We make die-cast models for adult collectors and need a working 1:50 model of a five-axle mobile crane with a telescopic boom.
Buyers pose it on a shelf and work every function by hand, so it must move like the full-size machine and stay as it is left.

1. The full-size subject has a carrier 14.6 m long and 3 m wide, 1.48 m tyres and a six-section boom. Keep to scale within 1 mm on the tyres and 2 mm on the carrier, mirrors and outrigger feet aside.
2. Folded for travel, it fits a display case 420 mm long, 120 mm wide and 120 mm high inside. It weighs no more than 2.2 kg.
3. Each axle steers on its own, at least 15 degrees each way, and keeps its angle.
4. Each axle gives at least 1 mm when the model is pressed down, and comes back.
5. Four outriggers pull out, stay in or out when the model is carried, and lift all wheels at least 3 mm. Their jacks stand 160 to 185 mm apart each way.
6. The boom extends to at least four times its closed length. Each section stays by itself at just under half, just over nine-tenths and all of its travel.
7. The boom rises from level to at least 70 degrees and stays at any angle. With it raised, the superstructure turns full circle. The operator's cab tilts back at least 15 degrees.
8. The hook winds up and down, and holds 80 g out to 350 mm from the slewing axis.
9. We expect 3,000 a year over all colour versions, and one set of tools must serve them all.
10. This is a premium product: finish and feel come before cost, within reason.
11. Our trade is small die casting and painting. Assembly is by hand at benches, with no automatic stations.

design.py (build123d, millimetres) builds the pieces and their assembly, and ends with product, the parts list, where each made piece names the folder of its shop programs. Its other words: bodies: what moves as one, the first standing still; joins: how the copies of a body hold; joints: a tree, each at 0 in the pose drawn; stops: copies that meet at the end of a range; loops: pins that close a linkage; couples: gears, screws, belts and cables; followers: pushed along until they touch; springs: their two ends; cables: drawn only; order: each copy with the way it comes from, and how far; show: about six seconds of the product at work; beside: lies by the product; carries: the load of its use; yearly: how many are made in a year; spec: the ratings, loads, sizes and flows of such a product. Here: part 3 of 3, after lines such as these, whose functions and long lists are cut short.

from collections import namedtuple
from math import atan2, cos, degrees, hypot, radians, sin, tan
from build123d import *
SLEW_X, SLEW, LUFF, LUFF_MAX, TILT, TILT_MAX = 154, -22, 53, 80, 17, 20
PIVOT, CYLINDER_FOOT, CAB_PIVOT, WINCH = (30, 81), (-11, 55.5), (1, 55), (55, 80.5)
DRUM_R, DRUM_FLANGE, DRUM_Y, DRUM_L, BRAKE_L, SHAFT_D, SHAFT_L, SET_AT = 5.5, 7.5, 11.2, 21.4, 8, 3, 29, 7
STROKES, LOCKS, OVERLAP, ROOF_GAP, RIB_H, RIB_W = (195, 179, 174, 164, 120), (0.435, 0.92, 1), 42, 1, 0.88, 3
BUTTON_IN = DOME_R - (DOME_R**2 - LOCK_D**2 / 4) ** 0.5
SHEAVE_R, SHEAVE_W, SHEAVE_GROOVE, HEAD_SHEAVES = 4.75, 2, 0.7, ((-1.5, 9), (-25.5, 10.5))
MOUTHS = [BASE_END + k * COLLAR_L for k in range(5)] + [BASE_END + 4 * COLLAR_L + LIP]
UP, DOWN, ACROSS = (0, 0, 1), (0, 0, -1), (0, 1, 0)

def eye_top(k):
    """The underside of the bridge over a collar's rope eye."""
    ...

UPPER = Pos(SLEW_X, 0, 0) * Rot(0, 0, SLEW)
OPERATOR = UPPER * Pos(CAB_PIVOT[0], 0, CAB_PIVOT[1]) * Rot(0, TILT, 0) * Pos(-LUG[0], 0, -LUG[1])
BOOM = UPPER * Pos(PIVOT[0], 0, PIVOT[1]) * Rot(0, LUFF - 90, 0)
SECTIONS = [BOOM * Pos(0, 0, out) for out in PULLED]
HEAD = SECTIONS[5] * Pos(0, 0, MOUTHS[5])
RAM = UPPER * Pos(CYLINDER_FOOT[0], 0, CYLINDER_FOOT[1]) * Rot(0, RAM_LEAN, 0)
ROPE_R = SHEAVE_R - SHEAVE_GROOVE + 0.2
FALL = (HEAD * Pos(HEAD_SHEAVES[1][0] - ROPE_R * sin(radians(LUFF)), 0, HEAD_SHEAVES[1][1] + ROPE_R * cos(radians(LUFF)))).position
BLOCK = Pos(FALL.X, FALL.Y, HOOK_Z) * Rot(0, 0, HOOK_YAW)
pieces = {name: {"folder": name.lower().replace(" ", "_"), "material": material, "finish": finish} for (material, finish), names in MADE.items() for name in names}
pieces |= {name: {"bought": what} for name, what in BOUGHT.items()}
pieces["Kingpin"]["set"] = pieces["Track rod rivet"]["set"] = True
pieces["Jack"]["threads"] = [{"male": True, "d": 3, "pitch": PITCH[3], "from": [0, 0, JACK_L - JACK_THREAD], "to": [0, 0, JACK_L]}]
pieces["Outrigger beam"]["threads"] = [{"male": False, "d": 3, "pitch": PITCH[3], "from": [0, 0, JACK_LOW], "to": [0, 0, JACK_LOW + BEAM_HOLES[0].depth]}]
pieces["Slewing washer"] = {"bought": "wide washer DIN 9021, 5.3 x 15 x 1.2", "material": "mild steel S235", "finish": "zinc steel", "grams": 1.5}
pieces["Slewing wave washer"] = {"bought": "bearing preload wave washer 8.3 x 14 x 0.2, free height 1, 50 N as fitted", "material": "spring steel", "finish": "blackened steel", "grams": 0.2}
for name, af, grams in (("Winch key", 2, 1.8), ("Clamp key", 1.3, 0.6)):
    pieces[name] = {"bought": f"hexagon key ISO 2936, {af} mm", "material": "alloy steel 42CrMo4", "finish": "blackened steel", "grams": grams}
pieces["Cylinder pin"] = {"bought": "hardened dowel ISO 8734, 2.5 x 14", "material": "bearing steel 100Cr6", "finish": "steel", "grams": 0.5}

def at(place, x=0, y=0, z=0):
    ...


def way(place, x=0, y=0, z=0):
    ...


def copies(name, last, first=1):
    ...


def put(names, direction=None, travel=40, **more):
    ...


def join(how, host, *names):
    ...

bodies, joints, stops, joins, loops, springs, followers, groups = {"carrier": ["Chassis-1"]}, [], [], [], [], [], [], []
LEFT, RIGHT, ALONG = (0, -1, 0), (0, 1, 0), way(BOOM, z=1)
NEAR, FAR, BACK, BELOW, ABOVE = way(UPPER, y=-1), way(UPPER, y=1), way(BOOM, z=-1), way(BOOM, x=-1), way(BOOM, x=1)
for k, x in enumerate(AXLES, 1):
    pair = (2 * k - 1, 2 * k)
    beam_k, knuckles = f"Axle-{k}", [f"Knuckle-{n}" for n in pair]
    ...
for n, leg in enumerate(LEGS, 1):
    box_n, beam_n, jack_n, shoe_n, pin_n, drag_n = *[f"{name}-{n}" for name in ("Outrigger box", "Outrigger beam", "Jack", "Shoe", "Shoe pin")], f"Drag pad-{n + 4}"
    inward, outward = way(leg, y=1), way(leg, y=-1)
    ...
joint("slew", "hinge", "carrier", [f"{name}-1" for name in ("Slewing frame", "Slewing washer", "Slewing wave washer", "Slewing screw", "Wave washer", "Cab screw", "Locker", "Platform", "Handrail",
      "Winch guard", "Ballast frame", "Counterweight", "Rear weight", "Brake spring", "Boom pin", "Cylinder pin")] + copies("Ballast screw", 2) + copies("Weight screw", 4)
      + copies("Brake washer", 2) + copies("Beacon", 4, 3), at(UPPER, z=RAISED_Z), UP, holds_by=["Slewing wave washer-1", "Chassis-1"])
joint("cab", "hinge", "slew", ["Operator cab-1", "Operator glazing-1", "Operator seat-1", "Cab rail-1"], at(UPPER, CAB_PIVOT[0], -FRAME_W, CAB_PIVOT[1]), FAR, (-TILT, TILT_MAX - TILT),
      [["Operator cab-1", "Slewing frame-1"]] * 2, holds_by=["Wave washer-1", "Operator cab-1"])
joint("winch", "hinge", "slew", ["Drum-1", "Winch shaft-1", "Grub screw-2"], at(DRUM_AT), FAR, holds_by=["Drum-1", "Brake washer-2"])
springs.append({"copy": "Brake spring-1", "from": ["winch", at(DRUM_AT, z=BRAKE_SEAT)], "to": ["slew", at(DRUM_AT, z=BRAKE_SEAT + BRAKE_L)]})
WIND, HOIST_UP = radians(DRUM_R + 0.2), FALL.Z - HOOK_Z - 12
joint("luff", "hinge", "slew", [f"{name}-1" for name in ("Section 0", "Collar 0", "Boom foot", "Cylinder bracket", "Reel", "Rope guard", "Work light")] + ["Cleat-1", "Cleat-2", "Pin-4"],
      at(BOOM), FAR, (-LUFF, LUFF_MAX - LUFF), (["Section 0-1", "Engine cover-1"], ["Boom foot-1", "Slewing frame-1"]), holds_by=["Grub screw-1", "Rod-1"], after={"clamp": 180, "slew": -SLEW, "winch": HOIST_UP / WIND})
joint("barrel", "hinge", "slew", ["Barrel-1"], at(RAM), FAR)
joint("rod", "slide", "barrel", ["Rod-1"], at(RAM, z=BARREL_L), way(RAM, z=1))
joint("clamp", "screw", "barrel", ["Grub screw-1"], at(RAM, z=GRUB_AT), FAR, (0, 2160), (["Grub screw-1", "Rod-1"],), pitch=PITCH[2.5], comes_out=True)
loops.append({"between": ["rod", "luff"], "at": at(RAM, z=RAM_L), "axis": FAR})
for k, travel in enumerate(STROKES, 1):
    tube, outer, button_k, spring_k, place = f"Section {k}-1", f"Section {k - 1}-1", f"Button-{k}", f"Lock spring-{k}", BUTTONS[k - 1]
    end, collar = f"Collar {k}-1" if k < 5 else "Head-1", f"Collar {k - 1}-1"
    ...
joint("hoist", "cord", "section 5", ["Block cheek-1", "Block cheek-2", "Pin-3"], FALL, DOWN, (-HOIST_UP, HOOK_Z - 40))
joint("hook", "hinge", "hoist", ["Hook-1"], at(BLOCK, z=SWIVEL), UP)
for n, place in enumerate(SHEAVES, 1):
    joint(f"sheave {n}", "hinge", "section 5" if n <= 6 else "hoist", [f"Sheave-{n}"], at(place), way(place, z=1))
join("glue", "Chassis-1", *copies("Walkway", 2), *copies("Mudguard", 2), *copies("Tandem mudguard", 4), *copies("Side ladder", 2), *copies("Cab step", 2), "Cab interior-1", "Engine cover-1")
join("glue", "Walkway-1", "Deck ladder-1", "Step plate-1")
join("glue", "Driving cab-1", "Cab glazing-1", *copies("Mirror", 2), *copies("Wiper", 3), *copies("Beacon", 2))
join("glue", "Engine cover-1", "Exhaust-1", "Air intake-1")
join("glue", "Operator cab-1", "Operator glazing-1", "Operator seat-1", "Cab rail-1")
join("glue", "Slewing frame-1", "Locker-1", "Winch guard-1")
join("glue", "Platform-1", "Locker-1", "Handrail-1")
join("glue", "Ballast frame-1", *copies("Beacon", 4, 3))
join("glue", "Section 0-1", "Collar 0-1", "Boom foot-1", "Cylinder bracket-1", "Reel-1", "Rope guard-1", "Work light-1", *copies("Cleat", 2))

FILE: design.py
join("glue", "Slewing frame-1", "Slewing screw-1", "Cab screw-1")  # thread-locking compound
join("press", "Slewing frame-1", "Boom pin-1", "Cylinder pin-1")
join("press", "Head-1", "Pin-1", "Pin-2")
join("press", "Pin-3", "Block cheek-1", "Block cheek-2")
join("glue", "Block cheek-1", "Block cheek-2")
join("press", "Cylinder bracket-1", "Pin-4")

OPERATOR_DOWN, BLOCK_SIDE = way(OPERATOR, z=-1), way(BLOCK, y=1)
nesting = [put(f"@section {k - 1}" if k > 1 else "Section 0-1", BACK, 170, aside={f"Button-{k}": way(BOOM, x=BUTTON_IN)}) for k in range(5, 0, -1)]
order = groups + [
    {"group": "driving cab", "steps": [put("Driving cab-1"), put("Cab glazing-1", DOWN), put("Mirror-1", LEFT), put("Mirror-2", RIGHT), put(copies("Wiper", 3), (-1, 0, 0)), put(copies("Beacon", 2), UP)]},

    {"group": "operator cab", "steps": [put("Operator cab-1"), put("Operator glazing-1", OPERATOR_DOWN), put("Operator seat-1", OPERATOR_DOWN), put("Cab rail-1", NEAR)]},
    {"group": "drum", "steps": [put("Drum-1"), put("Brake spring-1", NEAR)]},
    # the brake spring holds the drum between the cheeks; it is pressed back for each washer, and clamps it until the shaft is in
    {"group": "frame", "steps": [put("Slewing frame-1"), put("Ballast frame-1", UP), put(copies("Weight screw", 2), DOWN), put("@drum", UP),
                                 put("Brake washer-1", UP), put("Brake washer-2", UP), put("Winch shaft-1", FAR), put("Grub screw-2", UP)]},
    {"group": "weights", "steps": [put("Counterweight-1"), put("Rear weight-1", UP), put(copies("Weight screw", 4, 3), DOWN)]},

    {"group": "stairs", "steps": [put("Locker-1"), put("Platform-1", UP), put("Handrail-1", NEAR)]},
    {"group": "cylinder", "steps": [put("Barrel-1"), put("Rod-1", way(RAM, z=1), 60), put("Grub screw-1", FAR)]},
    {"group": "head", "steps": [put("Head-1"), *[put([f"Sheave-{n}", f"Sheave-{n + 3}"], ALONG) for n in (1, 2, 3)], put(["Pin-1", "Pin-2"], NEAR)]},
    {"group": "block", "steps": [put("Block cheek-2"), put("Pin-3", BLOCK_SIDE), *[put(f"Sheave-{n}", BLOCK_SIDE) for n in (8, 7, 9)], put("Hook-1", BLOCK_SIDE), put("Block cheek-1", BLOCK_SIDE)]},
    {"group": "boom", "steps": [put("@section 5"), *nesting, *[put(f"Collar {k}-1", ALONG, 400) for k in range(5)], put("@head", ALONG), put("Boom foot-1", BACK),
                                put(["Cylinder bracket-1", "Work light-1"], BELOW), put("Reel-1", NEAR), put(["Rope guard-1", *copies("Cleat", 2)], ABOVE)]},
    put("Chassis-1"), put(copies("Walkway", 2), UP), put(copies("Mudguard", 2) + copies("Tandem mudguard", 4) + copies("Cab step", 2), DOWN),
    put("Side ladder-1", LEFT), put("Side ladder-2", RIGHT), put("Deck ladder-1", UP), put("Step plate-1", UP),
    put("@frame", UP), put("Slewing wave washer-1", DOWN), put("Slewing washer-1", DOWN), put("Slewing screw-1", DOWN),
    put(copies("Drag pad", 4), DOWN), *[put(f"@leg {n}", DOWN) for n in range(1, 5)], put(copies("Outrigger cover", 2), DOWN), put(copies("Screw", 8, 5), DOWN),
    put(copies("Suspension spring", 10), DOWN), *[put(f"@axle {k}", DOWN) for k in range(1, 6)], put("Belly plate-1", DOWN), put(copies("Screw", 4), DOWN),
    put("Cab interior-1", UP), put("@driving cab", UP), put("Screw-9", DOWN), put("Engine cover-1", UP), put(["Exhaust-1", "Air intake-1"], UP),
    put("@cylinder", UP), put("Cylinder pin-1", FAR), put("@boom", ABOVE, 60), put(["Boom pin-1", "Pin-4"], FAR),
    put("@operator cab", NEAR), put("Wave washer-1", NEAR), put("Cab screw-1", NEAR),
    put("@weights", way(UPPER, x=1)), put(copies("Ballast screw", 2) + copies("Beacon", 4, 3), UP),
    put("@stairs", path=[[0, 0, 1.3], way(UPPER, y=-40)]), put("Winch guard-1", UP), put("@block", DOWN), put(["Winch key-1", "Clamp key-1"], RIGHT),
]

GUIDES = [("luff" if k == 0 else f"section {k}", at(SECTIONS[k], eye_top(k) - 0.25 - 0.65 * k, 0, MOUTHS[k])) for k in range(5)]
OFF_DRUM = at(UPPER, WINCH[0] + (DRUM_R + 0.2) * sin(radians(LUFF - 4)), 0, WINCH[1] + (DRUM_R + 0.2) * cos(radians(LUFF - 4)))
TO_BOOM = list((Vector(GUIDES[0][1]) - Vector(OFF_DRUM)).normalized())
rope = [["slew", OFF_DRUM, TO_BOOM], [*GUIDES[0], TO_BOOM], *[[*guide, ALONG] for guide in GUIDES[1:]],
        ["section 5", at(HEAD, HEAD_SHEAVES[0][0] + ROPE_R, 0, HEAD_SHEAVES[0][1]), ALONG], *[["section 5", at(HEAD, x, 0, z + ROPE_R), BELOW] for x, z in HEAD_SHEAVES],
        ["section 5", list(FALL), list(DOWN)], ["hoist", at(BLOCK, z=-0.4), list(DOWN)]]
hose = [["barrel", at(RAM, -4, -1.5, 52), way(RAM, -1, -0.4, -1.5)], ["barrel", at(RAM, -11.5, -5, 31), way(RAM, z=-1)], ["barrel", at(RAM, -3.6, -2.4, 12), way(RAM, 1, 0.3, -1.5)]]

product = {
    "name": "Die-cast 1:50 mobile crane model",
    "yearly": 3000,  # all liveries, from the same dies
    "pieces": pieces, "bodies": bodies, "joins": joins, "joints": joints, "stops": stops, "loops": loops, "springs": springs, "followers": followers, "order": order,
    # telescoping and luffing also take up rope, and the drum's radius grows with each layer
    "couples": [{"follows": "hoist", "drive": "winch", "ratio": -WIND, "drum": "Drum-1"}],
    # the rope is braided polyester, knotted through the drum's flange and wound on it; the hose is a dummy glued at both ends
    "cables": [{"d": 0.5, "finish": "dark grey plastic", "through": rope}, {"d": 1, "finish": "black rubber", "through": hose}],
    "carries": [{"on": ["Hook-1"], "newtons": 1}],
    "beside": ["Winch key-1", "Clamp key-1"],
    # fingers turn the winch by its key, from the right-hand side
    "spec": {"grams": 1900, "loads": [{"on": "Hook-1", "newtons": 1}], "work": [{"drive": "winch", "by": "finger", "out": "hoist", "newtons": 1}]},
    "show": [
        {"move": {"clamp": 180}, "seconds": 0.3},
        {"move": {"luff": 17, "cab": 3}, "seconds": 1.1},
        {"move": {"clamp": 0}, "seconds": 0.3},
        {"move": {f"section {k}": (LOCKS[1] - LOCKS[0]) * STROKES[k - 1] for k in (1, 2)}, "seconds": 1.2},
        {"move": {"slew": 70}, "seconds": 1.5},
        {"move": {"winch": -2500}, "seconds": 1.8},
    ],
}
